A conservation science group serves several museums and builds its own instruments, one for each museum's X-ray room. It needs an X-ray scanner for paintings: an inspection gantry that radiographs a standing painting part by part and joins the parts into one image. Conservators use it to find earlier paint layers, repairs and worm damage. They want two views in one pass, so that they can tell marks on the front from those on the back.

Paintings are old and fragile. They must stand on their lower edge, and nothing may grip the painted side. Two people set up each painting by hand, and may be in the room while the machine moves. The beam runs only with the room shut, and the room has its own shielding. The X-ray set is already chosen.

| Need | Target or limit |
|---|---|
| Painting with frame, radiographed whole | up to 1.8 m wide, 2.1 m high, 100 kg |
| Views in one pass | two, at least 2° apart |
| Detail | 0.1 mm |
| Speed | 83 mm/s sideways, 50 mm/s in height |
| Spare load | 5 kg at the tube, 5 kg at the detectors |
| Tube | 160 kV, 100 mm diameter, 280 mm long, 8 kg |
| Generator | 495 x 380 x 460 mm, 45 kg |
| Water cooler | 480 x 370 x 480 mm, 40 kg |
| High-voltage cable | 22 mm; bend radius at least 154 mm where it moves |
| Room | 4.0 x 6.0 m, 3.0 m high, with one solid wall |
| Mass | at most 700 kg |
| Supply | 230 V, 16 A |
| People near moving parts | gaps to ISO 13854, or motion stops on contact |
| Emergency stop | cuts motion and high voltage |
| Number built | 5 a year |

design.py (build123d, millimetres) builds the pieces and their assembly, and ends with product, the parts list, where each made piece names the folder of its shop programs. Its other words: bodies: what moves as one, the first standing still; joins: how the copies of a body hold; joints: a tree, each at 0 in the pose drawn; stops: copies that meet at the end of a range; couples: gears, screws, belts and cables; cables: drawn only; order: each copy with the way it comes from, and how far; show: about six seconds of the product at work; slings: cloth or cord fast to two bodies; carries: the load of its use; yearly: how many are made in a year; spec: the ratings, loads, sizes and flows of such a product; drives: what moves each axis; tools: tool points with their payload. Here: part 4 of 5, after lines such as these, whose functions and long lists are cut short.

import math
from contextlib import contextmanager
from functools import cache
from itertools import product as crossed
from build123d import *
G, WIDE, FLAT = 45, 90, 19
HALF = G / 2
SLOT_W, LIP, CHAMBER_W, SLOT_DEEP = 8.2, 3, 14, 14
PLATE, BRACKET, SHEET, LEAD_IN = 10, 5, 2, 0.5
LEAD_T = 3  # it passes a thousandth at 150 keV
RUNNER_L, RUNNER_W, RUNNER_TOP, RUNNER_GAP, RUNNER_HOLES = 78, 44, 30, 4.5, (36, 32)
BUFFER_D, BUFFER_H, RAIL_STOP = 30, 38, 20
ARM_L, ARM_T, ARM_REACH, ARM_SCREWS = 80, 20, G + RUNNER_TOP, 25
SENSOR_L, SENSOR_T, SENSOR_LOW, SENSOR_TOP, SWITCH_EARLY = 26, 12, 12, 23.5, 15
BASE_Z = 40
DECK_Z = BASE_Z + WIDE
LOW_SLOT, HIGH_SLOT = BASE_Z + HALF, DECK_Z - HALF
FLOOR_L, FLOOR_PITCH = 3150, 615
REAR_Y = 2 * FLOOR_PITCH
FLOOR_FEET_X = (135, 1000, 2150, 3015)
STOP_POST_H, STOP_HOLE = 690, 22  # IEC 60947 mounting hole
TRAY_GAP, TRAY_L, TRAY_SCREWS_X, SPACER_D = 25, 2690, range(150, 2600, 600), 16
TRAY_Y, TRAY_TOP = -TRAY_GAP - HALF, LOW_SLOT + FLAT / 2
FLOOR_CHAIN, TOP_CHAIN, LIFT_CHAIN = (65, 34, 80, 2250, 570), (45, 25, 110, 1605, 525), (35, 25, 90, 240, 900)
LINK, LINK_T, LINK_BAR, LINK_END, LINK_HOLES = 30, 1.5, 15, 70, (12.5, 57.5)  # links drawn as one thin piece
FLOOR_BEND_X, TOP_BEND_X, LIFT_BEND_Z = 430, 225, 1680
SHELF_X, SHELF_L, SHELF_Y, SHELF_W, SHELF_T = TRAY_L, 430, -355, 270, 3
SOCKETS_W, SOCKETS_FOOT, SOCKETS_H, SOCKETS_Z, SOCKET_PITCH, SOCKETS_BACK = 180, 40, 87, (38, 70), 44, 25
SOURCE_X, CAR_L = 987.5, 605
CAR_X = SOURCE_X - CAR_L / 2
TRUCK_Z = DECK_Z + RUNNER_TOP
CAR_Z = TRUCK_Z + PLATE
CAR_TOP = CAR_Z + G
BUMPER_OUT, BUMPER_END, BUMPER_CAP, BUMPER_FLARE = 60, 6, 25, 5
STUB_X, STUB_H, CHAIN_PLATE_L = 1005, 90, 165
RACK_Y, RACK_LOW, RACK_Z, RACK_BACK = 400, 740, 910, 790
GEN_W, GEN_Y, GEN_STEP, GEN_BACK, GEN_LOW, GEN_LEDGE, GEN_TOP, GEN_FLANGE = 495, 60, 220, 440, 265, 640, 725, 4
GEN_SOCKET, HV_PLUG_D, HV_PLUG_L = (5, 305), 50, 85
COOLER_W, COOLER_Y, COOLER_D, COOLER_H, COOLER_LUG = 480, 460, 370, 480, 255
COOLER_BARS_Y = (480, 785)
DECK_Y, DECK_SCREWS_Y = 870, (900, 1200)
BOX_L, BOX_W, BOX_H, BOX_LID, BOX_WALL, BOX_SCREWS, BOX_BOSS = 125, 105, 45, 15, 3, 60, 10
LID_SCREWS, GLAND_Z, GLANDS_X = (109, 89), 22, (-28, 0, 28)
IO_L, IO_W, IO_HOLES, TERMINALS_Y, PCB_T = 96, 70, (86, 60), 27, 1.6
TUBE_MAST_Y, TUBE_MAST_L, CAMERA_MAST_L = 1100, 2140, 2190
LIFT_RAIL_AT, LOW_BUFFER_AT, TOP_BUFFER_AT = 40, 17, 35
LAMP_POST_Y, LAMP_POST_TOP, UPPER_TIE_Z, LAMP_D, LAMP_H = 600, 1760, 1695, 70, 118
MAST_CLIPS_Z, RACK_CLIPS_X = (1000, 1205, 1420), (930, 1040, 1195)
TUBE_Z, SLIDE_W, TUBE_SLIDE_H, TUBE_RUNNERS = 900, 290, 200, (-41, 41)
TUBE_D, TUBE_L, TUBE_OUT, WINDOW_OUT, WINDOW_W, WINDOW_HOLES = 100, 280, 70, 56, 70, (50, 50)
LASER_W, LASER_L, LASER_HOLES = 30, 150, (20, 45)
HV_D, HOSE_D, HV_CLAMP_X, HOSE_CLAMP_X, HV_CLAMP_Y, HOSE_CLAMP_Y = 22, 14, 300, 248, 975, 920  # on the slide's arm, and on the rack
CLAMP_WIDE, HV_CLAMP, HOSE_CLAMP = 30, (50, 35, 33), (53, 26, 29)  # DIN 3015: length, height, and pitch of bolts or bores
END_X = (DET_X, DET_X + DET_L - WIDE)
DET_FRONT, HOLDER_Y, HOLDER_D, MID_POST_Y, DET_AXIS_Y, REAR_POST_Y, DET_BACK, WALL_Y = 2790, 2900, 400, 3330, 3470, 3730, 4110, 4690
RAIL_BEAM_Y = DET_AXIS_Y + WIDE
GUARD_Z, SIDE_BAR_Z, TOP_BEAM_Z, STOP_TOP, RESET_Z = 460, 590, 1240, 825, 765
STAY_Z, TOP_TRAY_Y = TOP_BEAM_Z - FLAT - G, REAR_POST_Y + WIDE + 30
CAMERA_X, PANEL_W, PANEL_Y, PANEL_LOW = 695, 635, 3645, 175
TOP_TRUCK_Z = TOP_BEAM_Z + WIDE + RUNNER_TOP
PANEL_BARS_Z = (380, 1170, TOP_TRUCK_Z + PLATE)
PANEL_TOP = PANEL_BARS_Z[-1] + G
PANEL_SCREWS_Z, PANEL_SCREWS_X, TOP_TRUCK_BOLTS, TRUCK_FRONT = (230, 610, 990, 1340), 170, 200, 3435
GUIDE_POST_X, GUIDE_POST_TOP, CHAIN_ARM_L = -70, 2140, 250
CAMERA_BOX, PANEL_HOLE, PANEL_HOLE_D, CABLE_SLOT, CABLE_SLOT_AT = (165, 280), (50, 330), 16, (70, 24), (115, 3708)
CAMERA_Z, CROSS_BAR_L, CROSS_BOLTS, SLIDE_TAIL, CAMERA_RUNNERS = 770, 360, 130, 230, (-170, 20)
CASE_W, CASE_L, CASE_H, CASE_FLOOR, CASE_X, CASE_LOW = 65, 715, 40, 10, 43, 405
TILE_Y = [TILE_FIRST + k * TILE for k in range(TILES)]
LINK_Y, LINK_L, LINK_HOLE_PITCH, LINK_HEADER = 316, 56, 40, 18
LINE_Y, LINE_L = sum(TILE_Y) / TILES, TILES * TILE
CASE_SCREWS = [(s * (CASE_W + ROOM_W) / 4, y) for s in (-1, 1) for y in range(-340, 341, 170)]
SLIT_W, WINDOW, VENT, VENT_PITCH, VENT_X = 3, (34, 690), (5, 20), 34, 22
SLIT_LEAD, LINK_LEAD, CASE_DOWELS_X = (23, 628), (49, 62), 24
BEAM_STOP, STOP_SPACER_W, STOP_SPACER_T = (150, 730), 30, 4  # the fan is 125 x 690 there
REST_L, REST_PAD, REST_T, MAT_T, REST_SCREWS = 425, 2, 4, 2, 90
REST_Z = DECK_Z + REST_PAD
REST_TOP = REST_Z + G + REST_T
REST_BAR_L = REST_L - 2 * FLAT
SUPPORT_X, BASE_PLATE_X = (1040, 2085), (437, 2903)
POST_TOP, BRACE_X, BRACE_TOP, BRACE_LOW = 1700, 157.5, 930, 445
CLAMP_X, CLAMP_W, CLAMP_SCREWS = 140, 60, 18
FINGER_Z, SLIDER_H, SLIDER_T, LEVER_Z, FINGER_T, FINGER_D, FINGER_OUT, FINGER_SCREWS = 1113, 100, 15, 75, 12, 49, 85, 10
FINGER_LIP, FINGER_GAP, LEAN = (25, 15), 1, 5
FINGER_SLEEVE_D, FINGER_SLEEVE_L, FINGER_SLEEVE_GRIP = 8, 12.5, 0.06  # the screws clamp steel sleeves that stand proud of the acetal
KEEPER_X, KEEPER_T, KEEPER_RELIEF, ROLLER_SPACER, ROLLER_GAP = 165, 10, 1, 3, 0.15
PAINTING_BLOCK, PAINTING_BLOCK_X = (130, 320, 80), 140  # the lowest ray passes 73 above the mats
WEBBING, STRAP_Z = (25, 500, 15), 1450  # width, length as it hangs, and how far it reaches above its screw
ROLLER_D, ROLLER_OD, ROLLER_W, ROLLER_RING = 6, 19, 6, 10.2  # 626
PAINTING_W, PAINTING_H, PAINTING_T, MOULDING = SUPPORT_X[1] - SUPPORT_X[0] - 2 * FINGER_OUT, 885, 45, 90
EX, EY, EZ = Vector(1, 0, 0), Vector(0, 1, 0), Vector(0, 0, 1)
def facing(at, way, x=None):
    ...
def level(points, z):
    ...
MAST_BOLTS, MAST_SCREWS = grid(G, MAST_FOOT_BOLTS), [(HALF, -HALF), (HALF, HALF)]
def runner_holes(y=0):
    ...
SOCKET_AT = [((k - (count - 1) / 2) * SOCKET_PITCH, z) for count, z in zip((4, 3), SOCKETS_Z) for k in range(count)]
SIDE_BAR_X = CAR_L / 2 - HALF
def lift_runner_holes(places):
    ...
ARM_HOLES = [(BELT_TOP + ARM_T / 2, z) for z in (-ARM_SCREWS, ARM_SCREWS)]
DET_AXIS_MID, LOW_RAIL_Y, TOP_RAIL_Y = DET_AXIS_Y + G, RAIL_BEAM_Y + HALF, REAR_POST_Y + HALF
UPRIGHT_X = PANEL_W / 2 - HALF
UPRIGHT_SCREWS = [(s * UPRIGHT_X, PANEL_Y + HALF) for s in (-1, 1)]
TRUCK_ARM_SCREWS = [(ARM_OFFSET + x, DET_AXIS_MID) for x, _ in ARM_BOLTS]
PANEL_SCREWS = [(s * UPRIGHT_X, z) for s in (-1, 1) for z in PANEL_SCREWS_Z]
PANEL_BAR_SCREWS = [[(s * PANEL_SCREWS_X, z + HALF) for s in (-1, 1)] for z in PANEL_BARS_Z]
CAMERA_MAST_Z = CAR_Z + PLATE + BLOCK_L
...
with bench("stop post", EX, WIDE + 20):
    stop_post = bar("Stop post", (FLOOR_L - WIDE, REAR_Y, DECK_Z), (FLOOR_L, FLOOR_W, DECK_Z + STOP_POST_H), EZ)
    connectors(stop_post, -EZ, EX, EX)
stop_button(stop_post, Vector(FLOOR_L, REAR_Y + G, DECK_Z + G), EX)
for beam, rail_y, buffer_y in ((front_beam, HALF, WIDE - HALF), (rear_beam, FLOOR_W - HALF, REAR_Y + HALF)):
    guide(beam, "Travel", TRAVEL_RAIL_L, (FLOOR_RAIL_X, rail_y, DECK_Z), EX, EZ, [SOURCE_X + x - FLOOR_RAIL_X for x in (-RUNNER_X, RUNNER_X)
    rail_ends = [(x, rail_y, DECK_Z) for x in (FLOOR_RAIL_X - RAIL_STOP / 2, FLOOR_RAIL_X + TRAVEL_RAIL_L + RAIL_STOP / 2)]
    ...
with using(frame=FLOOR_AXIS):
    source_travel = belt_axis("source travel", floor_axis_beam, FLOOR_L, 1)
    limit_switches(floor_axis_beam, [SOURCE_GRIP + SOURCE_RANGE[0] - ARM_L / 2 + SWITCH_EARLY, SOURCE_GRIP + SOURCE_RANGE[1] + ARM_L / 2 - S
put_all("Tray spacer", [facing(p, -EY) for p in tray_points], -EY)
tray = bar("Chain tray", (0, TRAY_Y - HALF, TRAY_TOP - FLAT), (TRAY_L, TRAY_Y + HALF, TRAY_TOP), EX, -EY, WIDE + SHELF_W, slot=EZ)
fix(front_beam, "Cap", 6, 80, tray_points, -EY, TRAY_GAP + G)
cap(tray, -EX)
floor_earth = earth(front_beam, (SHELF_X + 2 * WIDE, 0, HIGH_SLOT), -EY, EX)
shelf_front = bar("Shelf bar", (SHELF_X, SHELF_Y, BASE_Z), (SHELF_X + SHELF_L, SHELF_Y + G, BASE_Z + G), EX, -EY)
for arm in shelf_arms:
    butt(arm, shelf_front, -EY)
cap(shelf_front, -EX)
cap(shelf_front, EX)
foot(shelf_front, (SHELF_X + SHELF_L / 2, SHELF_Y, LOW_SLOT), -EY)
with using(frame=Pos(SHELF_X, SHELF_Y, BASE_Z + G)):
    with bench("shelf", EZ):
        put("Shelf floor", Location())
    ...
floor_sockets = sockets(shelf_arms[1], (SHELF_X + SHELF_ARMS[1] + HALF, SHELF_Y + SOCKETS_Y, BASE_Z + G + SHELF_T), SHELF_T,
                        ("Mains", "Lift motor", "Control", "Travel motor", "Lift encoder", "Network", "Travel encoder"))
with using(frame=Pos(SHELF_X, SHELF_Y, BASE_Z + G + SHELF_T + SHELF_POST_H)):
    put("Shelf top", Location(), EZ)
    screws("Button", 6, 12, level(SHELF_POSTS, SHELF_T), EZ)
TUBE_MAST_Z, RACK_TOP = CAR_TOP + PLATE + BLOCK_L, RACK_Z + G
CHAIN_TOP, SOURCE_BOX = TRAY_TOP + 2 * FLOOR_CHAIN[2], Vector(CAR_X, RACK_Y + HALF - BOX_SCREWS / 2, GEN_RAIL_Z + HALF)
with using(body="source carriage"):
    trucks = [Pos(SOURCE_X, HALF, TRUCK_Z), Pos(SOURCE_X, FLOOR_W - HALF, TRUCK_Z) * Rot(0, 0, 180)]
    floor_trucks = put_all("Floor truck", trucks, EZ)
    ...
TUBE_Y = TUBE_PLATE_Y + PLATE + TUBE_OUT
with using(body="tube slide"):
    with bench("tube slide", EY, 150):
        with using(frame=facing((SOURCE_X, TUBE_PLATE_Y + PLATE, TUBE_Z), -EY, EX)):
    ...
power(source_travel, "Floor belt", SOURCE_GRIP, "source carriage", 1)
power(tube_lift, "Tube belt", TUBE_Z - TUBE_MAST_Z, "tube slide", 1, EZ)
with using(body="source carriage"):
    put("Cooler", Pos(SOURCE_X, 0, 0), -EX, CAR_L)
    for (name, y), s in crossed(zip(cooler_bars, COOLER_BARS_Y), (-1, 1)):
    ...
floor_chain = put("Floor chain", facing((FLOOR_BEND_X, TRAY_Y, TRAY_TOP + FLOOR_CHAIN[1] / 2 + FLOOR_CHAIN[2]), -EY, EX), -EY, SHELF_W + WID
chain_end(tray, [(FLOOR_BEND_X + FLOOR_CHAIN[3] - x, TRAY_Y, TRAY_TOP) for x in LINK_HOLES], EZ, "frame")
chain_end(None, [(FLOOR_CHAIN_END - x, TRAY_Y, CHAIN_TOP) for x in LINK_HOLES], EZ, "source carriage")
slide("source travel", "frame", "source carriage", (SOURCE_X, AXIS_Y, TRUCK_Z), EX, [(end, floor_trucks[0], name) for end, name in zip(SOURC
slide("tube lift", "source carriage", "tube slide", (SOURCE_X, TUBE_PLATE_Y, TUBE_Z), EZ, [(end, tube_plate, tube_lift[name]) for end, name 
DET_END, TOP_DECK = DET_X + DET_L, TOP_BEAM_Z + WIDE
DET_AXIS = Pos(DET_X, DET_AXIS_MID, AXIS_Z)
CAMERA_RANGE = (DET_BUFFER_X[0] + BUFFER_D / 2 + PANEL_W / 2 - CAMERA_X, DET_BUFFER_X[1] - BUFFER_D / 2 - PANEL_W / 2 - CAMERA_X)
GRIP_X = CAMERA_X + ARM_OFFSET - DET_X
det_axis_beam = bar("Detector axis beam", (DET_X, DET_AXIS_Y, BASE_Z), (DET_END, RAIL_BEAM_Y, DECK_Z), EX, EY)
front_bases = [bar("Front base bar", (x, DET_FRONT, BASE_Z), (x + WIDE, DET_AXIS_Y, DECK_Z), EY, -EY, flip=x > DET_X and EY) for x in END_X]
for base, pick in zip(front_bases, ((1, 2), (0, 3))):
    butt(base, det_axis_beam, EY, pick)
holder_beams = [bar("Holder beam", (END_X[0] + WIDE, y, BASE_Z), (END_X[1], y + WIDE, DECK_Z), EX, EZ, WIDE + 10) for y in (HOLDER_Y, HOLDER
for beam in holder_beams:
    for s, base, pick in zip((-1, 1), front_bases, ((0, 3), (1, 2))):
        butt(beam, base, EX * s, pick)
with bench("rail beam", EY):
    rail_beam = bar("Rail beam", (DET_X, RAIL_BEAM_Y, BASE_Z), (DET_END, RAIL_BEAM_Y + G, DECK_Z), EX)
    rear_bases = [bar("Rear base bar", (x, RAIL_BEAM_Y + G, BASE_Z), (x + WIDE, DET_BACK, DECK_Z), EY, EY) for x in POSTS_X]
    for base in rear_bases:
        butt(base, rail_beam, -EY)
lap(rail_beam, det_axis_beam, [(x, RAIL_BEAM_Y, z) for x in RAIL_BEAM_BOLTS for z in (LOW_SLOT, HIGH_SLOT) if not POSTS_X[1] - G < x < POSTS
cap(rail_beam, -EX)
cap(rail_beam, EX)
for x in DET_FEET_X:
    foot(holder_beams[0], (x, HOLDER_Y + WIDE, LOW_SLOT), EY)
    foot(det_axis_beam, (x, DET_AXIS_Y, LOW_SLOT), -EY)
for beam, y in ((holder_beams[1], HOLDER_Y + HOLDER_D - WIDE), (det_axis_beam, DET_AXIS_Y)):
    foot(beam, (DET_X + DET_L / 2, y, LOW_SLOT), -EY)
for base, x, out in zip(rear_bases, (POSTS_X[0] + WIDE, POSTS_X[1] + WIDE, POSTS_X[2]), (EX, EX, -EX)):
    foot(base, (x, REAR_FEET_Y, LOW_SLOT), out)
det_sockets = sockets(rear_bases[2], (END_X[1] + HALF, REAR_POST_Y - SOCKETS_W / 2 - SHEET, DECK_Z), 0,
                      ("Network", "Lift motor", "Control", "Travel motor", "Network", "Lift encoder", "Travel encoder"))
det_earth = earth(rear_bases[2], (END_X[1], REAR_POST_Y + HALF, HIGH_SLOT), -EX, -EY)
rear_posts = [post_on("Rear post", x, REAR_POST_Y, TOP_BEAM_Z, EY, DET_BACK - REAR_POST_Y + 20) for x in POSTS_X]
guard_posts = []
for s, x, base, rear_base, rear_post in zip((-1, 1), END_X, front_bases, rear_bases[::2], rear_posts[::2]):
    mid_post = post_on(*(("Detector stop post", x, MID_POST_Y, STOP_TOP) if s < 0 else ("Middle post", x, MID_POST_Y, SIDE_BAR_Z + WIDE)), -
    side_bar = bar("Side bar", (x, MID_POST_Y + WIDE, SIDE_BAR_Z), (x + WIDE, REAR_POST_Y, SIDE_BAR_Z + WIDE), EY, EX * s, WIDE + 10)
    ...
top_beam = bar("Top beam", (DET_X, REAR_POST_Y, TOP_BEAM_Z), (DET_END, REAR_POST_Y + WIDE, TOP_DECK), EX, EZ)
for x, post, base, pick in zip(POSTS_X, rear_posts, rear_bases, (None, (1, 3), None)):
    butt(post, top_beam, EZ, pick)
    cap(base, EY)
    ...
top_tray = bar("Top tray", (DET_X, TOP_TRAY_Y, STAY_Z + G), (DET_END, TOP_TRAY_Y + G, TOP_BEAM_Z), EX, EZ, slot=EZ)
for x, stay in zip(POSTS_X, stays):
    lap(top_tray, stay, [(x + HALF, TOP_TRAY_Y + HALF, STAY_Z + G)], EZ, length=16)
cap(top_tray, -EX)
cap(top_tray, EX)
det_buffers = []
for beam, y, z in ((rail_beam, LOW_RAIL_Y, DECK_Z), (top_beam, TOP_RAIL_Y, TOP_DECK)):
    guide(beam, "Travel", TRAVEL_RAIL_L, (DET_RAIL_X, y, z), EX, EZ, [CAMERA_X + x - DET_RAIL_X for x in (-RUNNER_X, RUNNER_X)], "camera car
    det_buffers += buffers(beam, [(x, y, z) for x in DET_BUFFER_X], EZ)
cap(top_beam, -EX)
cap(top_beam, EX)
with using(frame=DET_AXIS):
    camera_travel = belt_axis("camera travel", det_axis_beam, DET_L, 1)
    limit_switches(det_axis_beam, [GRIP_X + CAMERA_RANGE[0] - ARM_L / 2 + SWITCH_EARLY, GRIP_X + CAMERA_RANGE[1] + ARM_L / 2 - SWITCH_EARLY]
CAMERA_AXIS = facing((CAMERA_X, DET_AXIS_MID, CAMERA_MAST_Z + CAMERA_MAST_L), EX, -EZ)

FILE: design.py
LIFT_RANGE = (CAMERA_MAST_Z + LOW_BUFFER_AT + BUFFER_D / 2 - CAMERA_Z + SLIDE_TAIL, CAMERA_MAST_Z + CAMERA_MAST_L - TOP_BUFFER_AT - BUFFER_D / 2 - CAMERA_Z - WIDE)
TOP_CHAIN_END, TOP_CHAIN_Y = TOP_BEND_X + TOP_CHAIN[4], TOP_TRAY_Y + HALF
CHAIN_ARM_X = TOP_CHAIN_END - sum(LINK_HOLES) / 2

with using(body="camera carriage"):
    with bench("camera carriage", EZ, 60):
        camera_truck = put("Camera truck", Pos(CAMERA_X, 0, TRUCK_Z))
        with using(frame=DET_AXIS):
            belt_grip(GRIP_X, -1, -EZ)
        screws("Sunk", 8, 25, [(CAMERA_X + x, y, CAR_Z) for x, y in TRUCK_ARM_SCREWS], EZ)
        uprights = [bar("Panel upright", (CAMERA_X + x - HALF, PANEL_Y, CAR_Z), (CAMERA_X + x + HALF, PANEL_Y + G, PANEL_TOP), EZ, EZ, flip=x > 0 and EZ) for x, _ in UPRIGHT_SCREWS]
        screws("Sunk", 8, 25, [cores(name, -EZ)[0] - EZ * PLATE for name in uprights], -EZ)
        panel_bars = [bar("Panel bar" if z < TOP_BEAM_Z else "Top panel bar", (CAMERA_X - UPRIGHT_X + HALF, PANEL_Y, z), (CAMERA_X + UPRIGHT_X - HALF, PANEL_Y + G, z + G), EX, EY, G + 10) for z in PANEL_BARS_Z]
        for s, upright in zip((-1, 1), uprights):
            for name in panel_bars:
                butt(name, upright, EX * s)
            put("Panel safety edge", facing((CAMERA_X + s * PANEL_W / 2, PANEL_Y + HALF, CAR_Z), EZ, EX * s), EZ, PANEL_TOP)
            cap(upright, EZ)
        guide_post = bar("Chain guide post", (CAMERA_X + GUIDE_POST_X - HALF, PANEL_Y, PANEL_TOP), (CAMERA_X + GUIDE_POST_X + HALF, PANEL_Y + G, GUIDE_POST_TOP), EZ, EZ)
        butt(guide_post, panel_bars[2], -EZ)
        cap(guide_post, EZ)
        with using(frame=facing((CAMERA_X, PANEL_Y, 0), -EY, EX)):
            with bench("back panel", EZ):
                put("Back panel", Location())
                put("Panel grommet", Pos(*PANEL_HOLE, SHEET), EZ, 15)
            for s, upright in zip((-1, 1), uprights):
                fix(upright, "Button", 5, 12, [(x, z, 0) for x, z in PANEL_SCREWS if x * s > 0], EZ, SHEET)
            for name, points in zip(panel_bars, PANEL_BAR_SCREWS):
                fix(name, "Button", 5, 12, level(points, 0), EZ, SHEET)

        def through_panel(points):
            screws("Button", 5, 12, [Vector(p) - EZ * SHEET for p in points], -EZ)
            put_all("Nut M5", [Pos(Vector(p) + EZ * BOX_WALL) for p in points], EZ, BOX_H)

        PANEL_BOX = Vector(CAMERA_X + CAMERA_BOX[0], PANEL_Y, CAMERA_BOX[1])
        junction_box(PANEL_BOX, EY, EX, "Terminal board", through_panel, GLANDS_X)
    screws("Sunk", 5, 16, [(CAMERA_X + x, y, CAR_Z) for x, y in runner_holes(LOW_RAIL_Y)], EZ)
    put("Top truck", Pos(CAMERA_X, 0, TOP_TRUCK_Z), EY, 150)
    put("Slot grommet", Pos(CAMERA_X + CABLE_SLOT_AT[0], CABLE_SLOT_AT[1], TOP_TRUCK_Z), EZ, 20)
    screws("Sunk", 5, 16, [(CAMERA_X + x, y, TOP_TRUCK_Z + PLATE) for x, y in runner_holes(TOP_RAIL_Y)], EZ)
    through(panel_bars[2], [(CAMERA_X + s * TOP_TRUCK_BOLTS, PANEL_Y + HALF, PANEL_BARS_Z[2]) for s in (-1, 1)], EZ, 40)

    def camera_ties():
        names = []
        for z in PANEL_BARS_Z:
            with bench("mast tie", EZ, CAMERA_MAST_Z + CAMERA_MAST_L - z + 20):
                names.append(bar("Panel tie", (CAMERA_X - G, RAIL_BEAM_Y, z), (CAMERA_X, PANEL_Y, z + G), EY))
                connectors(names[-1], -EY, EZ, EZ)
        return names

    with bench("camera mast", -EY, 250):
        camera_mast = bar("Camera mast", (CAMERA_X - G, DET_AXIS_Y, CAMERA_MAST_Z), (CAMERA_X + G, RAIL_BEAM_Y, CAMERA_MAST_Z + CAMERA_MAST_L), EZ)
        with using(frame=CAMERA_AXIS):
            height = CAMERA_Z - CAMERA_MAST_Z
            camera_lift, panel_ties = mast("camera lift", camera_mast, CAMERA_MAST_L, 1, "camera slide", [height + z for z in CAMERA_RUNNERS], camera_ties,
                                           [height + LIFT_RANGE[0] - ARM_L / 2 + SWITCH_EARLY, height + LIFT_RANGE[1] + ARM_L / 2 - SWITCH_EARLY])
    screws("Cap", 8, 20, [(CAMERA_X + x, DET_AXIS_MID + y, CAR_Z + PLATE) for x, y in MAST_BOLTS], EZ)
    round_a_corner(EZ * 25, EX * (-2 * WIDE))
    for tie, name in zip(panel_ties, panel_bars):
        butt(tie, name, EY)
    chain_arm = bar("Chain arm", (CHAIN_ARM_X - G, PANEL_Y, PANEL_TOP), (CHAIN_ARM_X + G, PANEL_Y + CHAIN_ARM_L, PANEL_TOP + G), EY, EZ)
    lap(chain_arm, panel_bars[2], [(CHAIN_ARM_X + s * HALF, PANEL_Y + HALF, PANEL_TOP) for s in (-1, 1)], EZ)
    cap(chain_arm, EY)
    camera_earth = earth(chain_arm, (CHAIN_ARM_X + G, TOP_RAIL_Y, PANEL_TOP + HALF), EX, EY)

# ---------------------------------------------------------------- camera slide and line cameras
SLIDE_Y = DET_AXIS_Y - RUNNER_TOP
CAMERA_Y = SLIDE_Y - PLATE - SHEET - STOP_SPACER_T - G


def line_camera(s):
    with using(frame=facing((CAMERA_X + s * CASE_X, CAMERA_Y, CASE_Z), -EY, EX)):
        with bench("line camera", EZ):
            case = put("Camera case", Location())
            dowels(case, 8, level(CASE_DOWELS, 0), -EZ)
            dowels(case, 3, level(BOARD_DOWELS, LEDGE_Z), EZ)
            put("Camera socket", facing((0, CASE_L / 2, CASE_SOCKET_Z), EY), EY, 15)
            for y in TILE_Y:
                with bench("sensor board", EZ):
                    board = put("Sensor board", Pos(0, y, LEDGE_Z))
                    tile = put("Line sensor", Pos(0, y, LEDGE_Z + PCB_T), EZ)  # bonded along its length, in a jig that takes the board by its dowel holes
                    joins.extend([tile, board, kind] for kind in ("glue", "solder"))
            put("Camera link", Pos(0, LINK_Y, LEDGE_Z), EZ)
            screws("Button", 3, 10, level(BOARD_SCREWS + LINK_SCREWS, LEDGE_Z + PCB_T), EZ, 20)
            with bench("slit plate", EZ):
                slit = put("Slit plate", Pos(0, 0, CASE_H))
                glued("Slit lead", [Pos(side * (SLIT_W + SLIT_LEAD[0]) / 2, LINE_Y, CASE_H - LEAD_T) for side in (-1, 1)], -EZ, slit)
                glued("Link lead", [Pos(0, LINE_Y + (SLIT_LEAD[1] + LINK_LEAD[1]) / 2, CASE_H - LEAD_T)], -EZ, slit)
                glued("Camera window", [Pos(0, 0, CASE_H + SHEET)], EZ, slit)
            put("Camera front", Pos(0, 0, CASE_H + SHEET), EZ)
            screws("Button", 3, 10, level(CASE_SCREWS, CASE_H + 2 * SHEET), EZ)
            put("Camera plug", facing((0, CASE_L / 2, CASE_SOCKET_Z), EY, EX * s), EY, 20)


with using(body="camera slide"):
    with bench("camera slide", -EY, 150):
        camera_plate = put("Camera slide", facing((CAMERA_X, SLIDE_Y, CAMERA_Z), -EY, EX))
        with using(frame=CAMERA_AXIS):
            belt_grip(CAMERA_MAST_Z + CAMERA_MAST_L - CAMERA_Z, 1, EY)
        screws("Sunk", 6, 25, [(CAMERA_X + x, SLIDE_Y - PLATE, CAMERA_Z + z) for x, z in ARM_HOLES], -EY)
    screws("Sunk", 5, 16, [(CAMERA_X + x, SLIDE_Y - PLATE, CAMERA_Z + z) for x, z in lift_runner_holes(CAMERA_RUNNERS)], -EY)
    with using(frame=facing((CAMERA_X, SLIDE_Y - PLATE, CAMERA_Z), -EY, EX)):
        with bench("beam stop", EZ):
            carrier = put("Stop carrier", Location())
            glued("Beam stop", [Pos(0, BEAM_STOP_Z, SHEET)], EZ, carrier)
        put_all("Stop spacer", [Pos(s * CROSS_BOLTS, 0, SHEET) for s in (-1, 1)], EZ)
    with bench("camera head", -EY):
        cross_bars = [bar("Camera bar", (CAMERA_X - CROSS_BAR_L / 2, CAMERA_Y, z), (CAMERA_X + CROSS_BAR_L / 2, CAMERA_Y + G, z + WIDE), EX, way) for z, way in ((CAMERA_Z - WIDE, None), (CAMERA_Z, EZ))]
        for s in (-1, 1):
            end = Vector(CAMERA_X + s * CROSS_BAR_L / 2, CAMERA_Y + HALF, CAMERA_Z)
            put("Slide end", facing(end, EX * s, EZ), EX * s)
            screws("Sunk", 8, 25, [cores(name, EX * s, (k,))[0] + EX * (s * PLATE) for name, k in zip(cross_bars, (1, 0))], EX * s)
            line_camera(s)
        handle(None, (CAMERA_X - CROSS_BAR_L / 2 - PLATE, CAMERA_Y + HALF, CAMERA_Z), -EX, EZ)
        for name, z in zip(cross_bars, CASE_BOLTS_Z):
            through(name, [(CAMERA_X + s * CASE_X, CAMERA_Y, z) for s in (-1, 1)], EY, 40)
    for name, z in zip(cross_bars, CASE_BOLTS_Z):
        through(name, [(CAMERA_X + s * CROSS_BOLTS, CAMERA_Y + G, z + G) for s in (-1, 1)], -EY, 45)

power(camera_travel, "Detector belt", GRIP_X, "camera carriage", 1)
power(camera_lift, "Camera belt", CAMERA_MAST_Z + CAMERA_MAST_L - CAMERA_Z, "camera slide", -1, -EZ)

top_chain = put("Top chain", facing((TOP_BEND_X, TOP_CHAIN_Y, TOP_BEAM_Z + TOP_CHAIN[1] / 2 + TOP_CHAIN[2]), -EY, EX), EY, WIDE)
chain_end(top_tray, [(TOP_BEND_X + TOP_CHAIN[3] - x, TOP_CHAIN_Y, TOP_BEAM_Z) for x in LINK_HOLES], EZ, "frame")
chain_end(chain_arm, [(TOP_CHAIN_END - x, TOP_CHAIN_Y, PANEL_TOP + G) for x in LINK_HOLES], EZ, "camera carriage")
LIFT_CHAIN_X = CAMERA_X + GUIDE_POST_X
lift_chain = put("Lift chain", facing((LIFT_CHAIN_X, (SLIDE_Y + PANEL_Y) / 2, LIFT_BEND_Z), -EX, -EZ), -EX, 150, "camera carriage")
chain_end(guide_post, [(LIFT_CHAIN_X, PANEL_Y, LIFT_BEND_Z - LIFT_CHAIN[3] + z) for z in LINK_HOLES], -EY, "camera carriage")
chain_end(None, [(LIFT_CHAIN_X, SLIDE_Y, LIFT_CHAIN_END + z) for z in LINK_HOLES], EY, "camera slide")
round_a_corner(EY * G, EX * (-3 * WIDE))

slide("camera travel", "frame", "camera carriage", (CAMERA_X, LOW_RAIL_Y, TRUCK_Z), EX, [(end, camera_truck, name) for end, name in zip(CAMERA_RANGE, det_buffers)])
slide("camera lift", "camera carriage", "camera slide", (CAMERA_X, SLIDE_Y, CAMERA_Z), EZ, [(end, camera_plate, camera_lift[name]) for end, name in zip(LIFT_RANGE, ("low", "high"))])

# ---------------------------------------------------------------- painting holder
HOLDER_BACK, MAT_TOP = HOLDER_Y + HOLDER_D, REST_TOP + MAT_T


def keeper(roller, host, at):
    with using(frame=facing(at, EY, -EX)):
        axle = Pos(0, -ROLLER_DROP, KEEPER_RELIEF - ROLLER_SPACER - ROLLER_W)
        with bench("keeper", EZ):
            put("Rest keeper", Location())
            put("Roller spacer", axle * Pos(0, 0, ROLLER_W), -EZ)
            step([copy_of("Roller outer ring", axle, roller), copy_of("Roller inner ring", axle)], -EZ)
            screws("Cap", 6, 20, [axle.position], -EZ)
        hinge(roller, here["body"], axle.position, EZ)
        fix(host, "Button", 6, 20, [(s * CLAMP_SCREWS, 0, 0) for s in (-1, 1)], EZ, KEEPER_T)


def rest(name, x, hand=0):
    """A rest that glides on the holder's beams; with hand = -1 or 1 it is the left or right support, with post and brace."""
    made = {}
    with using(body=name):
        with bench("rest", EZ):
            ends = [bar("Rest bar", (x - REST_BAR_L / 2, y, REST_Z), (x + REST_BAR_L / 2, y + G, REST_Z + G), EX, way) for y, way in ((HOLDER_Y, None), (HOLDER_BACK - G, EY))]

            def close(s):
                x0, x1 = sorted((x + s * REST_BAR_L / 2, x + s * REST_L / 2))
                made[s] = bar("Rest side", (x0, HOLDER_Y, REST_Z), (x1, HOLDER_BACK, REST_Z + G), EY, EX * s, slot=EX * s)
                for end in ends:
                    butt(end, made[s], EX * s)
                cap(made[s], -EY)

            close(-1)
            middle = Vector(x, HOLDER_Y + HOLDER_D / 2, REST_Z + G)
            plate = put("Rest plate", Pos(middle), EZ)
            for end, side in zip(ends, (-1, 1)):
                fix(end, "Sunk", 4, 16, [middle + Vector(u, v) for u, v in REST_HOLES if v * side > 0], EZ, REST_T)
            top = middle + EZ * REST_T
            mat = put("Support mat" if hand else "Base mat", Pos(top + EZ * MAT_T) * Rot(0, 180, 0) if hand > 0 else Pos(top), EZ)
            joins.append([mat, plate, "glue"])
            if hand:
                b = x + hand * BRACE_X
                post = bar("Holder post", (x - G, HOLDER_BACK - G, REST_TOP), (x + G, HOLDER_BACK, POST_TOP), EZ, EZ, flip=hand > 0 and EZ)
                tall = bar(f"{HANDS[hand]} brace post", (b - HALF, HOLDER_BACK - G, REST_TOP), (b + HALF, HOLDER_BACK, BRACE_TOP), EZ, EZ)
                short = bar("Short brace post", (b - HALF, HOLDER_Y, REST_TOP), (b + HALF, HOLDER_Y + G, BRACE_LOW), EZ, EZ)
                for upright, end in ((post, ends[1]), (tall, ends[1]), (short, ends[0])):
                    butt(upright, end, -EZ, between=REST_T)
                x0, x1 = sorted((x + hand * G, b - hand * HALF))
                tie = bar("Brace tie", (x0, HOLDER_BACK - G, BRACE_TOP - G), (x1, HOLDER_BACK, BRACE_TOP), EX, EY, G + 10)
                butt(tie, tall, EX * hand)
                butt(tie, post, EX * -hand)
                arm = bar("Brace arm", (b - HALF, HOLDER_Y, BRACE_LOW), (b + HALF, HOLDER_BACK - G, BRACE_LOW + G), EY, -EY, HOLDER_D)
                butt(short, arm, EZ)
                butt(arm, tall, EY)
                cap(arm, -EY)
                cap(tall, EZ)
                block = put("Painting block", Pos(x - hand * PAINTING_BLOCK_X, middle.Y, MAT_TOP), EZ)
                joins.append([block, mat, "glue"])
                strap_at = Vector(x + hand * G, HOLDER_BACK - HALF, STRAP_Z)
                put("Painting strap", facing(strap_at, EX * hand, EY * hand), EX * hand)
                fix(post, "Button", 6, 12, [strap_at], EX * hand, SHEET)
                made.update(post=post, mat=mat, block=block)
            put_all("Glide", [Pos(x, y, DECK_Z) for y in (HOLDER_Y + HALF, HOLDER_BACK - HALF)], EX, REST_L)
            close(1)
        clamp_at = Vector(x + CLAMP_X * (-hand or 1), HOLDER_Y, REST_Z + HALF)
        clamp = put("Rest clamp", facing(clamp_at, -EY, EX), -EY)
        fix(ends[0], "Button", 6, 16, [clamp_at + EX * (s * CLAMP_SCREWS) for s in (-1, 1)], -EY, BRACKET)
        if hand:
            at = clamp_at - EZ * CLAMP_DROP
            in_slot(holder_beams[0], "T-slot nut", facing(at + EY * LIP, -EY, EX))
            put("Short lever", facing(at - EY * BRACKET, -EY, EX * hand), -EY)
            for s in (-1, 1):
                keeper(f"{name} {HANDS[s].lower()} roller", ends[1], Vector(x + s * KEEPER_X, HOLDER_BACK, REST_Z + HALF))
            made["clamp"] = clamp
    return made


def finger(name, support, made, x, hand):
    """It slides onto the post from the top, with its nut slack on the lever's stud; the post's cap goes on after it."""
    at = Vector(x, HOLDER_BACK - G, FINGER_Z - FINGER_T)
    seats, lever = [at + Vector(s * FINGER_SCREWS, -SLIDER_T / 2, 0) for s in (-1, 1)], at + Vector(-hand * HALF, 0, -LEVER_Z)
    with using(body=name):
        with bench("finger", EZ, POST_TOP - at.Z + SLIDER_H + PLATE):
            slider = put("Finger slider", facing(at, -EY, -EX))
            with bench("sleeved finger", EZ):
                blade = put("Finger", Pos(at + Vector(0, -SLIDER_T / 2, FINGER_T / 2)) * Rot(0, 180 * (hand > 0), 0))
                joins.extend([sleeve, blade, "press"] for sleeve in put_all("Finger sleeve", [Pos(p) for p in seats], EZ))
            screws("Button", 5, 20, [p + EZ * FINGER_SLEEVE_L for p in seats], EZ)
            put("T-slot nut", facing(lever + EY * LIP, -EY, EZ), EY)
            put("Long lever", facing(lever - EY * SLIDER_T, -EY, Vector(hand, 0, 0)), -EY, 35)
    with using(body=support):
        post_cap = cap(made["post"], EZ)
    slide(name, support, name, at, EZ, [(MAT_TOP + SLIDER_H - at.Z, slider, made["mat"]), (POST_TOP - at.Z, slider, post_cap)], holds_by=[slider, made["post"]])


supports = [rest(name, x, hand) for name, x, hand in zip(("left support", "right support"), SUPPORT_X, (-1, 1))]
for name, support, made, x, hand in zip(("left finger", "right finger"), ("left support", "right support"), supports, SUPPORT_X, (-1, 1)):
    finger(name, support, made, x, hand)
BETWEEN = SUPPORT_X[1] - SUPPORT_X[0] - REST_L
slide("left support", "frame", "left support", (SUPPORT_X[0], HOLDER_Y + HALF, DECK_Z), EX,
      [(END_X[0] + WIDE + REST_L / 2 - SUPPORT_X[0], supports[0][-1], guard_posts[0]), (BETWEEN, supports[0][1], supports[1][-1])], holds_by=[supports[0]["clamp"], holder_beams[0]])
slide("right support", "frame", "right support", (SUPPORT_X[1], HOLDER_Y + HALF, DECK_Z), EX,
      [(-BETWEEN, supports[1][-1], supports[0][1]), (END_X[1] - REST_L / 2 - SUPPORT_X[1], supports[1][1], guard_posts[1])], holds_by=[supports[1]["clamp"], holder_beams[0]])
for name, x in zip(("left base plate", "right base plate"), BASE_PLATE_X):
    rest(name, x)
    joints.append({"name": name, "type": "slide", "on": "frame", "moves": name, "at": (x, HOLDER_Y, DECK_Z), "axis": (0, 0, 1), "range": [0, POST_TOP], "loose": True})

PAINTING_FOOT = MAT_TOP + PAINTING_BLOCK[2]
PAINTING_AT = Vector(sum(SUPPORT_X) / 2, HOLDER_BACK - G - FINGER_GAP - (FINGER_Z - PAINTING_FOOT) * math.tan(math.radians(LEAN)), PAINTING_FOOT)
with using(body="painting", frame=facing(PAINTING_AT, -EY, EX) * Rot(-LEAN, 0, 0) * Pos(0, PAINTING_H / 2, 0)):
    with bench("painting", EZ, HOLDER_D):
        picture_frame = put("Picture frame", Location())
        joins.append([put("Canvas", Location(), -EZ), picture_frame, "glue"])
joints.append({"name": "painting", "type": "slide", "on": "frame", "moves": "painting", "at": plain(PAINTING_AT), "axis": (0, 0, 1), "range": [0, POST_TOP], "loose": True})


def with_nuts(steps):
    """The order of assembly, in which each bar first takes the nuts of its slots."""
    out = []
    for entry in steps:
        name = entry.get("put", [""])[0]
        if "group" in entry:
            out.append({**entry, "steps": with_nuts(entry["steps"])})
        elif name in slid_in:
            low, high, along, _ = bars[name]
            out.append({"group": f"{name} with nuts", "steps": [{"put": [name]}, {"put": slid_in[name], "from": plain(along), "travel": round((high - low).length + G)}]})
            out.append({**entry, "put": [f"@{name} with nuts"]})
        else:
            out.append(entry)
    return out


# ---------------------------------------------------------------- cables
cables = list(cords)
MAINS_D, SERVO_D, CONTROL_D, ENCODER_D, SIGNAL_D, DATA_D, SWITCH_D = 11, 9, 8, 7, 6, 5, 4
BLACK, GREY, ORANGE, BLUE = "black rubber", "#8d9094 plastic", "#a8582c plastic", "#2f68b4 plastic"
EARTH_D, EARTH = 4, "#8fae2e plastic"
BEND, FLEXING, LOOSE = 3.5, 7, 100  # a bend's radius in diameters, where a cable is laid, where it moves and where it hangs
STRAIGHT = 0.1  # degrees: a point at which a cable turns less is no corner
UNDER_Z, TIED_Z, RIDE = 16, BASE_Z - 5, 4  # under the cross bars; tied under a beam; inside a chain's middle line


def lead(d, finish, *way):
    """A cable along corner points, which are rounded. A body's name, or a bend's radius, holds for the points after it."""
    body, bend, corners = "frame", BEND, []
    for entry in way:
        if isinstance(entry, str):
            body = entry
        elif isinstance(entry, (int, float)):
            bend = entry
        else:
            corners.append((body, Vector(entry), bend * d))
    ways = [(b[1] - a[1]).normalized() for a, b in zip(corners, corners[1:])]
    points = [(corners[0][0], corners[0][1], ways[0])]
    turns = [False, *[u.get_angle(v) > STRAIGHT for u, v in zip(ways, ways[1:])], False]
    room = [(0.49 if turns[k] and turns[k + 1] else 0.98) * (b[1] - a[1]).length for k, (a, b) in enumerate(zip(corners, corners[1:]))]
    for (body, p, r), u, v, before, after in zip(corners[1:], ways, ways[1:], room, room[1:]):
        back = min(r * math.tan(math.radians(u.get_angle(v)) / 2), before, after)
        points += [(body, p - u * back, u), (body, p + v * back, v)] if back > 1 else [(body, p, v)]
    points.append((corners[-1][0], corners[-1][1], ways[-1]))
    cables.append({"d": d, "finish": finish, "through": [[body, plain(p), plain(u)] for body, p, u in points]})


def from_socket(point):
    return point - EX * SOCKET_REACH


def onto(plug, high):
    return plug + EZ * high, plug


def beside(plug):
    """A travel motor's plugs are angled."""
    return plug + Vector(WIDE, 0, -5), plug + Vector(PLATE, 0, -5)


def gland(box, out, along, k, side):
    """The way through one of a junction box's glands: a point outside it, and its end on the board's terminal."""
    frame = facing(box, out, along)
    return [(frame * Pos(GLANDS_X[k], side * y, GLAND_Z)).position for y in (BOX_W / 2 + GLAND_CLEAR, TERMINALS_Y + 2)]


def source_gland(k, side):
    return gland(SOURCE_BOX, -EX, EY, k, -side)


def panel_gland(k):
    return gland(PANEL_BOX, EY, EX, k, 1)


def in_floor_chain(socket, lane, d):
    y, low = TRAY_Y + lane, TRAY_TOP + FLOOR_CHAIN[1] / 2 + RIDE
    r, start = FLOOR_CHAIN[2] - RIDE, from_socket(socket)
    return [start, start - EX * (WIDE + lane), (SHELF_X + WIDE + G - lane, y, low + HALF), (SHELF_X + PLATE, y, low), (FLOOR_BEND_X + FLOOR_CHAIN[3] - LINK_END, y, low),
            "source carriage", r / d, (FLOOR_BEND_X - r, y, low), (FLOOR_BEND_X - r, y, low + 2 * r), BEND, (STUB_X + 3 * G - lane, y, low + 2 * r)]


def under_side_panel(socket, x):
    """From one of the detector frame's sockets; the leads of the upper row dip."""
    start, low = from_socket(socket), DECK_Z + SOCKETS_Z[0]
    return [start, *[start - EX * 12] * (start.Z > low), Vector(x, start.Y, low - PLATE * (start.Z > low))]


def in_top_chain(socket, lane, d):
    y, low, r = TOP_CHAIN_Y + lane, TOP_BEAM_Z + TOP_CHAIN[1] / 2, TOP_CHAIN[2]
    x, back = END_X[1] - 30 + lane, (REAR_POST_Y + WIDE + TOP_TRAY_Y) / 2
    return [*under_side_panel(socket, x), (x, back, DECK_Z + HALF), (x, back, 2 * DECK_Z), (x + G, back, 3 * DECK_Z),
            (x + G, back, STAY_Z - WIDE), (x, back, STAY_Z - HALF), (x, back, low), (x - 2 * WIDE, y, low), (TOP_BEND_X + TOP_CHAIN[3] - LINK_END, y, low),
            "camera carriage", r / d, (TOP_BEND_X - r, y, low), (TOP_BEND_X - r, y, low + 2 * r), BEND, (CAMERA_X + CABLE_SLOT_AT[0] - 1.5 * lane, y, low + 2 * r)]


def under_floor_frame(socket, lane, y):
    start, x, drop = from_socket(socket), FLOOR_FEET_X[-1] - G - lane, -TRAY_GAP
    return [start, (x, start.Y, start.Z), (x, drop, start.Z), (x, drop, UNDER_Z), (FLOOR_L - HALF - lane, WIDE, UNDER_Z), (FLOOR_L - HALF - lane, y, UNDER_Z)]


def under_detector_frame(socket, lane):
    way = under_side_panel(socket, END_X[1] - PLATE - lane)
    return [*way, (way[-1].X, way[-1].Y, UNDER_Z)]


def coil(d, r, z, turns):
    """The spare length of a cable or hose, which lies in turns on the rack."""
    corners = []
    for k in range(round(8 * turns) + 1):
        angle, out = math.radians(COIL_START - 45 * k), (r - 0.9 * d * k / 8) / math.cos(math.pi / 8)
        corners.append((COIL_AT[0] + out * math.cos(angle), COIL_AT[1] + out * math.sin(angle), z + 0.45 * d * k / 8))
    return corners

GLAND_CLEAR, COIL_AT, COIL_R, COIL_START = 46, (1060, 655), 220, 112.5
mains_in, lift_motor_in, signals_in, travel_motor_in, lift_encoder_in, network_in, travel_encoder_in = floor_sockets
BUNDLE = [(3230, -165, 105), (3330, -140, 85), (3560, -10, 60), (3800, 120, 20), (3990, 215, 20)]
OUTSIDE = [(MAINS_D, GREY), (SERVO_D, BLACK), (MAINS_D, GREY), (SERVO_D, BLACK), (ENCODER_D, GREY), (SIGNAL_D, BLUE), (ENCODER_D, GREY)]
for socket_at, (d, finish), (lane, high) in zip(floor_sockets, OUTSIDE, SOCKET_AT):
    end = socket_at + EX * PLUG_L
    lead(d, finish, LOOSE, end, end + EX * G, *[(x + G * (k == 0), y + lane / 4 + PLATE * (k == 0), z + (high - SOCKETS_Z[0]) / 4) for k, (x, y, z) in enumerate(BUNDLE) if k != 1])

# Source travel: motor, limit switches and the stop button on its post
for plug, socket_at, d, finish, lane in zip(source_travel["plugs"], (travel_motor_in, travel_encoder_in), (SERVO_D, ENCODER_D), (BLACK, GREY), (0, 12)):
    way = under_floor_frame(socket_at, lane, plug.Y - G)
    lead(d, finish, *way, (plug.X + WIDE, plug.Y, UNDER_Z), *beside(plug))
for at, lane in zip(switches_on[floor_axis_beam], (24, 30)):
    y = AXIS_Y - lane
    lead(SWITCH_D, BLACK, *under_floor_frame(signals_in, lane, y), (FLOOR_L - 2 * WIDE, y, TIED_Z), (at.X + WIDE, y, TIED_Z), (at.X + G, at.Y, TIED_Z), at + EX * G, at + EX * (SENSOR_L / 2))
BUTTON_Y, BUTTON_X = REAR_Y + G, FLOOR_L - G
lead(DATA_D, GREY, *under_floor_frame(signals_in, 38, BUTTON_Y), (FLOOR_L + HALF, BUTTON_Y, UNDER_Z), (FLOOR_L + HALF, BUTTON_Y, DECK_Z + G), (BUTTON_X, BUTTON_Y, DECK_Z + G), (BUTTON_X, BUTTON_Y, DECK_Z + STOP_POST_H + SHELF_T - BUTTON_L))

# Through the floor chain: the generator's mains and data, the tube lift's motor, and the earth and signals of the source carriage
LAID_Z, RIGHT_X, LEFT_X = CAR_TOP + 13, SOURCE_X + SIDE_BAR_X, SOURCE_X - SIDE_BAR_X
big_plugs, small_plugs, metal_plugs = ([Vector(SOURCE_X + x, y, GEN_LEDGE + high) for x, y in points] for (points, _), (_, high) in zip(GEN_PLUGS, PLUG_SIZES))
way = in_floor_chain(mains_in, -22, MAINS_D)
lead(MAINS_D, GREY, *way, (way[-1][0], 35, LAID_Z + PLATE), (RIGHT_X - 35, 35, LAID_Z + PLATE), (RIGHT_X - 35, 35, SEAT_TOP - HALF), (RIGHT_X, WIDE + G, SEAT_TOP + 25), (RIGHT_X, RACK_Y - G, SEAT_TOP + 25),
     LOOSE, (RIGHT_X, RACK_Y - G, GEN_TOP + WIDE), *onto(big_plugs[2], WIDE))
for plug, socket_at, d, finish, lane in zip(tube_lift["plugs"], (lift_motor_in, lift_encoder_in), (SERVO_D, ENCODER_D), (BLACK, GREY), (-10, 0)):
    way = in_floor_chain(socket_at, lane, d)
    x, gap = way[-1][0], (COOLER_BARS_Y[1] + G + DECK_Y) / 2
    lead(d, finish, *way, (x, WIDE + HALF, LAID_Z + PLATE), (x, 3 * WIDE, CAR_Z + HALF), (x, gap, CAR_Z + HALF), (x, gap, plug.Z + G), *onto(plug, G))
way = in_floor_chain(network_in, 17.5, DATA_D)
lead(DATA_D, GREY, *way, (way[-1][0], 20, LAID_Z + PLATE), (RIGHT_X - 30, 20, LAID_Z + PLATE), (RIGHT_X - 30, 20, SEAT_TOP - HALF), (RIGHT_X + PLATE, WIDE + G, SEAT_TOP + 25),
     (RIGHT_X + PLATE, RACK_Y - G, SEAT_TOP + 25), LOOSE, (RIGHT_X + PLATE, RACK_Y - G, GEN_TOP + G), *onto(metal_plugs[1], 25))
way, start = in_floor_chain(mains_in, 24.5, EARTH_D), from_socket(mains_in)
lead(EARTH_D, EARTH, *way, *source_earth)
lead(EARTH_D, EARTH, start, start - EX * G, (start.X - G, TRAY_Y, start.Z), (start.X - G, floor_earth[0].Y, HIGH_SLOT), floor_earth[1])
way = in_floor_chain(signals_in, 10, CONTROL_D)
outside, inside = source_gland(1, -1)
lead(CONTROL_D, BLACK, *way, (way[-1][0], WIDE - HALF, LAID_Z), (LEFT_X + G, WIDE - HALF, LAID_Z), (LEFT_X, 2 * WIDE, LAID_Z), (outside.X, outside.Y - G, LAID_Z), (outside.X, outside.Y, LAID_Z + G), outside, inside)

# On the source carriage
for s, lane in ((-1, -2.5), (1, 2.5)):
    outside, inside = (p + EY * lane for p in source_gland(0, -1))
    x, y = SOURCE_X + s * (CAR_L + BUMPER_OUT) / 2, outside.Y
    across = [(x, y, LAID_Z)] if s > 0 else []
    lead(SWITCH_D, BLACK, "source carriage", (x, 2 * WIDE, CAR_TOP - 2), (x, 2 * WIDE, LAID_Z + 4), *across, (outside.X, y, LAID_Z), outside, inside)
for at, lane in zip(switches_on[tube_mast], (-2.5, 2.5)):
    outside, inside = (p + EY * lane for p in source_gland(2, -1))
    low, slot = switches_on[tube_mast][0].Z, at + EY * (SENSOR_T / 2 + SLOT_DEEP / 2)
    down = [slot - EZ * G, (at.X, slot.Y, low + 2 * WIDE), (at.X, at.Y - HALF, low + WIDE), (at.X - HALF, at.Y - G, low + G)] if lane > 0 else []
    x = outside.X + 2 * lane
    lead(SWITCH_D, BLACK, "source carriage", at - EZ * (SENSOR_L / 2), at - EZ * (SENSOR_L + 4), *down, (CAR_X + WIDE, DECK_Y + G, CAR_TOP + WIDE), (x, DECK_Y, LAID_Z), (x, outside.Y + G, LAID_Z), (outside.X, outside.Y, LAID_Z + G), outside, inside)
CLIP_Y, CLIP_Z, TIE_X = RACK_Y - 5.5, RACK_Z + HALF, SOURCE_X - HALF


def up_the_rack(k, lane):
    outside, inside = source_gland(k, 1)
    return ["source carriage", inside, outside, (CAR_X - PLATE, CLIP_Y - 4 + lane, GEN_TOP - G), (LEFT_X + 2 * lane, CLIP_Y, GEN_TOP + G), (LEFT_X + 2 * lane, CLIP_Y, CLIP_Z - lane)]


lead(SWITCH_D, GREY, "source carriage", small_plugs[3], LOOSE, small_plugs[3] + EZ * G, (RIGHT_X - WIDE, CLIP_Y, RACK_LOW), BEND, (RIGHT_X - 5, CLIP_Y, RACK_LOW), (RIGHT_X - 5, CLIP_Y, CLIP_Z + 4),
     (TIE_X - PLATE, CLIP_Y, CLIP_Z + 4), (TIE_X - PLATE, CLIP_Y, RACK_TOP + PLATE), (TIE_X - PLATE, LAMP_POST_Y - G, RACK_TOP + 3), (TIE_X - G, LAMP_POST_Y + HALF, RACK_TOP + 3),
     (TIE_X - HALF + SLOT_DEEP / 2, LAMP_POST_Y + HALF, RACK_TOP + G), (TIE_X - HALF + SLOT_DEEP / 2, LAMP_POST_Y + HALF, LAMP_POST_TOP))
lead(SWITCH_D, GREY, *up_the_rack(1, 0), (RIGHT_X, CLIP_Y, CLIP_Z), (RIGHT_X, CLIP_Y, RACK_LOW), LOOSE, (RIGHT_X - HALF, GEN_STEP, RACK_LOW + HALF), *onto(metal_plugs[0], G))
MAST_CLIP_Y, LASER_END, LASER_SAG = TUBE_MAST_Y - 5.5, LASER_AT + EZ * (LASER_W / 2), 700  # the loop is slack for the whole lift
lead(SWITCH_D, GREY, *up_the_rack(0, 4), (TIE_X + PLATE, CLIP_Y, CLIP_Z - 4), (TIE_X + PLATE, CLIP_Y, RACK_TOP + 5), (TIE_X + G, LAMP_POST_Y + HALF, RACK_TOP + 3), (TIE_X + HALF, HV_CLAMP_Y + HALF, RACK_TOP + 3),
     (TIE_X, MAST_CLIP_Y - G, RACK_TOP + 3), (TIE_X, MAST_CLIP_Y, RACK_TOP + 3),
     (TIE_X, MAST_CLIP_Y, MAST_CLIPS_Z[-1] + G), LOOSE, (LASER_END.X, MAST_CLIP_Y - G, MAST_CLIPS_Z[-1] + G), (LASER_END.X, MAST_CLIP_Y - G, LASER_SAG), "tube slide",
     (LASER_END.X, MAST_CLIP_Y + G, LASER_SAG), (LASER_END.X, MAST_CLIP_Y + G, LASER_END.Z), LASER_END)
COOLER_X, COOLER_MID, COOLER_TOP = SOURCE_X - COOLER_W / 2, COOLER_Y + COOLER_D / 2, COOLER_Z + COOLER_H
for plug, d, finish, y, high in ((big_plugs[0], SERVO_D, GREY, COOLER_MID + 20, WIDE), (small_plugs[0], SIGNAL_D, ORANGE, COOLER_MID - 35, WIDE + PLATE)):
    end = Vector(COOLER_X - 18, y, COOLER_TOP - 120)
    lead(d, finish, "source carriage", LOOSE, plug, plug + EZ * high, (LEFT_X + G, RACK_Y - WIDE + d, GEN_TOP + 120), (CAR_X - G, RACK_Y - G + d, GEN_TOP + WIDE), (CAR_X - HALF - d, RACK_Y + WIDE, end.Z - HALF), end - EZ * WIDE, end)

# The high-voltage cable and the two water hoses: what is spare lies coiled on the rack. Between the clamps on the rack and
# those on the slide's arm each hangs in a loop of 1.5 m, which is slack over the whole lift and lies on the deck at its bottom.
HV_TOP, TUBE_END = Vector(SOURCE_X + GEN_SOCKET[0], GEN_SOCKET[1], GEN_TOP + HV_PLUG_L), Vector(SOURCE_X + TUBE_L / 2, TUBE_Y, TUBE_Z)
LOOP_LOW, LOOP_R = 300, FLEXING * HV_D


def lift_loop(d, fixed, moving, end):
    """From the coil, through the clamp on the rack and the one on the slide, to the tube."""
    return [(CAR_X + WIDE + G, fixed.Y, fixed.Z), fixed - EX * (CLAMP_WIDE / 2), fixed + EX * (CLAMP_WIDE / 2), LOOP_R / d, fixed + EX * (2 * WIDE), (moving.X - LOOP_R, moving.Y - 1.8 * LOOP_R, LOOP_LOW),
            "tube slide", (moving.X, moving.Y, LOOP_LOW), BEND, moving + EZ * (CLAMP_WIDE / 2), (moving.X, moving.Y, end.Z), end]


HV_RISE = HV_TOP + EZ * 78
lead(HV_D, BLACK, "source carriage", LOOSE, HV_TOP, HV_RISE, (CAR_X + 2 * WIDE - G, RACK_Y + HALF, HV_RISE.Z), (CAR_X + WIDE, LAMP_POST_Y, RACK_Z - HALF), (CAR_X + WIDE + G, RACK_BACK, RACK_TOP + HALF),
     *coil(HV_D, COIL_R, RACK_TOP + HV_D / 2, 2.75), *lift_loop(HV_D, rack_cable, slide_cable, TUBE_END + EX * HV_PLUG_L))
for x, (out, high), r, fixed, moving in zip(COOLER_PORTS, TUBE_PORTS, (COIL_R, COIL_R - HOSE_D), rack_hoses, slide_hoses):
    start = Vector(SOURCE_X + x, COOLER_Y + COOLER_D + 28, COOLER_TOP - 80)
    lead(HOSE_D, BLACK, "source carriage", LOOSE, start, start + EY * WIDE, (start.X, start.Y + G, RACK_TOP + HALF), *coil(HOSE_D, r, RACK_TOP + HV_D + HOSE_D + (COIL_R - r), 1.75),
         *lift_loop(HOSE_D, fixed, moving, TUBE_END + Vector(PORT_L, out, high)))

# Camera travel: motor, limit switches, and the stop and reset buttons on their post
det_left_data, det_lift_motor, det_signals, det_travel_motor, det_right_data, det_lift_encoder, det_travel_encoder = det_sockets
for socket_at, (d, finish), (along, high) in zip(det_sockets, [(SIGNAL_D, BLUE), *OUTSIDE[1:4], (SIGNAL_D, BLUE), *OUTSIDE[4::2]], SOCKET_AT):  # toward the wall
    x = DET_END + 2 * WIDE - HALF - along / 2
    lead(d, finish, socket_at + EX * PLUG_L, (x, socket_at.Y, socket_at.Z), (x, REAR_POST_Y + 2 * WIDE, d / 2), (x, DET_BACK, d / 2))
for plug, socket_at, d, finish, lane in zip(camera_travel["plugs"], (det_travel_motor, det_travel_encoder), (SERVO_D, ENCODER_D), (BLACK, GREY), (0, 12)):
    way = under_detector_frame(socket_at, lane)
    lead(d, finish, *way, (way[-1][0], plug.Y, UNDER_Z), (plug.X + WIDE, plug.Y, UNDER_Z), *beside(plug))
for at, lane in zip(switches_on[det_axis_beam], (24, 30)):
    way, y = under_detector_frame(det_signals, lane), DET_AXIS_Y + lane
    lead(SWITCH_D, BLACK, *way, (way[-1][0], y, TIED_Z), (at.X + WIDE + G, y, TIED_Z), (at.X + WIDE, at.Y, TIED_Z), at + EX * WIDE, at + EX * (SENSOR_L / 2))
way, x, y = under_detector_frame(det_signals, 38), END_X[0] + G, DET_AXIS_Y - HALF
lead(DATA_D, GREY, *way, (way[-1][0], DET_AXIS_MID, TIED_Z), (x + 2 * WIDE, DET_AXIS_MID, TIED_Z), (x + WIDE, y, TIED_Z), (x + WIDE, y, DECK_Z + G), (x, y, DECK_Z + G), (x, MID_POST_Y + G, DECK_Z + G), (x, MID_POST_Y + G, STOP_TOP + SHELF_T - BUTTON_L))
lead(SWITCH_D, GREY, *[RESET_AT + Vector(DATA_D, y, z) for y, z in ((RESET_L, 0), (G, 0), (G, STOP_TOP + SHELF_T - BUTTON_L - RESET_Z))])  # to two spare cores of the stop button's lead

# Through the top chain: the camera lift's motor, the earth and signals of the camera carriage, and the cameras' data with their supply
DOWN_Y = CABLE_SLOT_AT[1]
for plug, socket_at, d, finish, lane in zip(camera_lift["plugs"], (det_lift_motor, det_lift_encoder), (SERVO_D, ENCODER_D), (BLACK, GREY), (15.5, 6.5)):
    way = in_top_chain(socket_at, lane, d)
    x, z = way[-1][0], PANEL_BARS_Z[0] + WIDE + 2 * lane
    lead(d, finish, *way, (x, DOWN_Y, way[-1][2]), (x, DOWN_Y, z), (plug.X, DOWN_Y, z), (plug.X, DOWN_Y, plug.Z + WIDE), *onto(plug, HALF))
way, start = in_top_chain(det_lift_motor, -18.5, EARTH_D), from_socket(det_travel_motor)
lead(EARTH_D, EARTH, *way, (way[-1][0], camera_earth[0].Y + PLATE, camera_earth[0].Z), camera_earth[0] + EY * PLATE, camera_earth[1])
lead(EARTH_D, EARTH, start, (det_earth[0].X, start.Y, start.Z), (det_earth[0].X, start.Y, HIGH_SLOT), det_earth[1])
way = in_top_chain(det_signals, -1, SIGNAL_D)
outside, inside = panel_gland(1)
lead(SIGNAL_D, GREY, *way, (way[-1][0], DOWN_Y + 4, way[-1][2]), (way[-1][0], DOWN_Y + 4, PANEL_BARS_Z[0]), (outside.X, DOWN_Y + 4, CAMERA_BOX[1]), (outside.X, DOWN_Y + 4, outside.Z), outside, inside)
DATA_LOOP_X, DATA_LOOP_Z = 165, 995  # what is spare of the blue cables lies in a turn beside each camera
DATA_LOOP = [(85, -110), (85, 80), (-85, 80), (-85, -95), (105, -95)]
for s, socket_at, lane in ((-1, det_left_data, -7.5), (1, det_right_data, -13.5)):
    way = in_top_chain(socket_at, lane, DATA_D)
    x, r, top = LIFT_CHAIN_X + s * 9, LIFT_CHAIN[2], way[-1][2]
    rear, front, over_bars = PANEL_Y - LIFT_CHAIN[1] / 2, SLIDE_Y + LIFT_CHAIN[1] / 2, CAMERA_Z + 115
    end = Vector(CAMERA_X + s * (CASE_X + CAMERA_PLUG_OUT), CAMERA_Y - CASE_SOCKET_Z, CASE_LOW + CASE_L + CAMERA_PLUG_Z)
    loop = [(CAMERA_X + s * (DATA_LOOP_X + u), CAMERA_Y + HALF - DATA_D * k, DATA_LOOP_Z + v) for k, (u, v) in enumerate(DATA_LOOP)]
    lead(DATA_D, BLUE, *way, (way[-1][0], rear + s * 3, top), (CAMERA_X + G, rear + s * 3, PANEL_TOP + 5), (x, rear + s * 3, PANEL_TOP + 5), r / DATA_D, (x, rear, LIFT_BEND_Z + r), (x, front, LIFT_BEND_Z + r),
         "camera slide", BEND, (x, front, LIFT_CHAIN_END - G), (x - G, front, LIFT_CHAIN_END - G), (x - G, front, over_bars), (x - G, CAMERA_Y + HALF, over_bars),
         LOOSE, *loop, (loop[-1][0], end.Y, end.Z), end)
for s, lane in ((-1, -2.5), (1, 2.5)):
    outside, inside = (p + EY * lane for p in panel_gland(2))
    x = CAMERA_X + s * (PANEL_W + BUMPER_OUT) / 2
    lead(SWITCH_D, BLACK, "camera carriage", (x, PANEL_Y + G + BUMPER_FLARE / 2, outside.Z), (x, DOWN_Y + 8 + lane, outside.Z), (outside.X, DOWN_Y + 8 + lane, outside.Z), outside, inside)
for at, lane in zip(switches_on[camera_mast], (-2.5, 2.5)):
    outside, inside = (p + EY * lane for p in panel_gland(0))
    low, slot, x, z = switches_on[camera_mast][0].Z, at - EY * (SENSOR_T / 2 + SLOT_DEEP / 2), CAMERA_X + PANEL_HOLE[0] + lane, PANEL_HOLE[1]
    down = [slot - EZ * G, (at.X, slot.Y, low + WIDE), (at.X, at.Y + HALF, low + G)] if lane > 0 else []
    lead(SWITCH_D, BLACK, "camera carriage", at - EZ * (SENSOR_L / 2), at - EZ * (SENSOR_L + 4), *down, (x, at.Y + HALF, z), (x, outside.Y, z), (x + 35, outside.Y, z), (x + 35, outside.Y, outside.Z), outside, inside)

# In each camera, flat cables chain the sensor boards to the controller, with a data wire for each board.
# The last leads back to the controller, where the clock lines are terminated. The socket's pigtail is plugged to the controller's top.
FLAT_D, FLAT_BEND = 1, 4
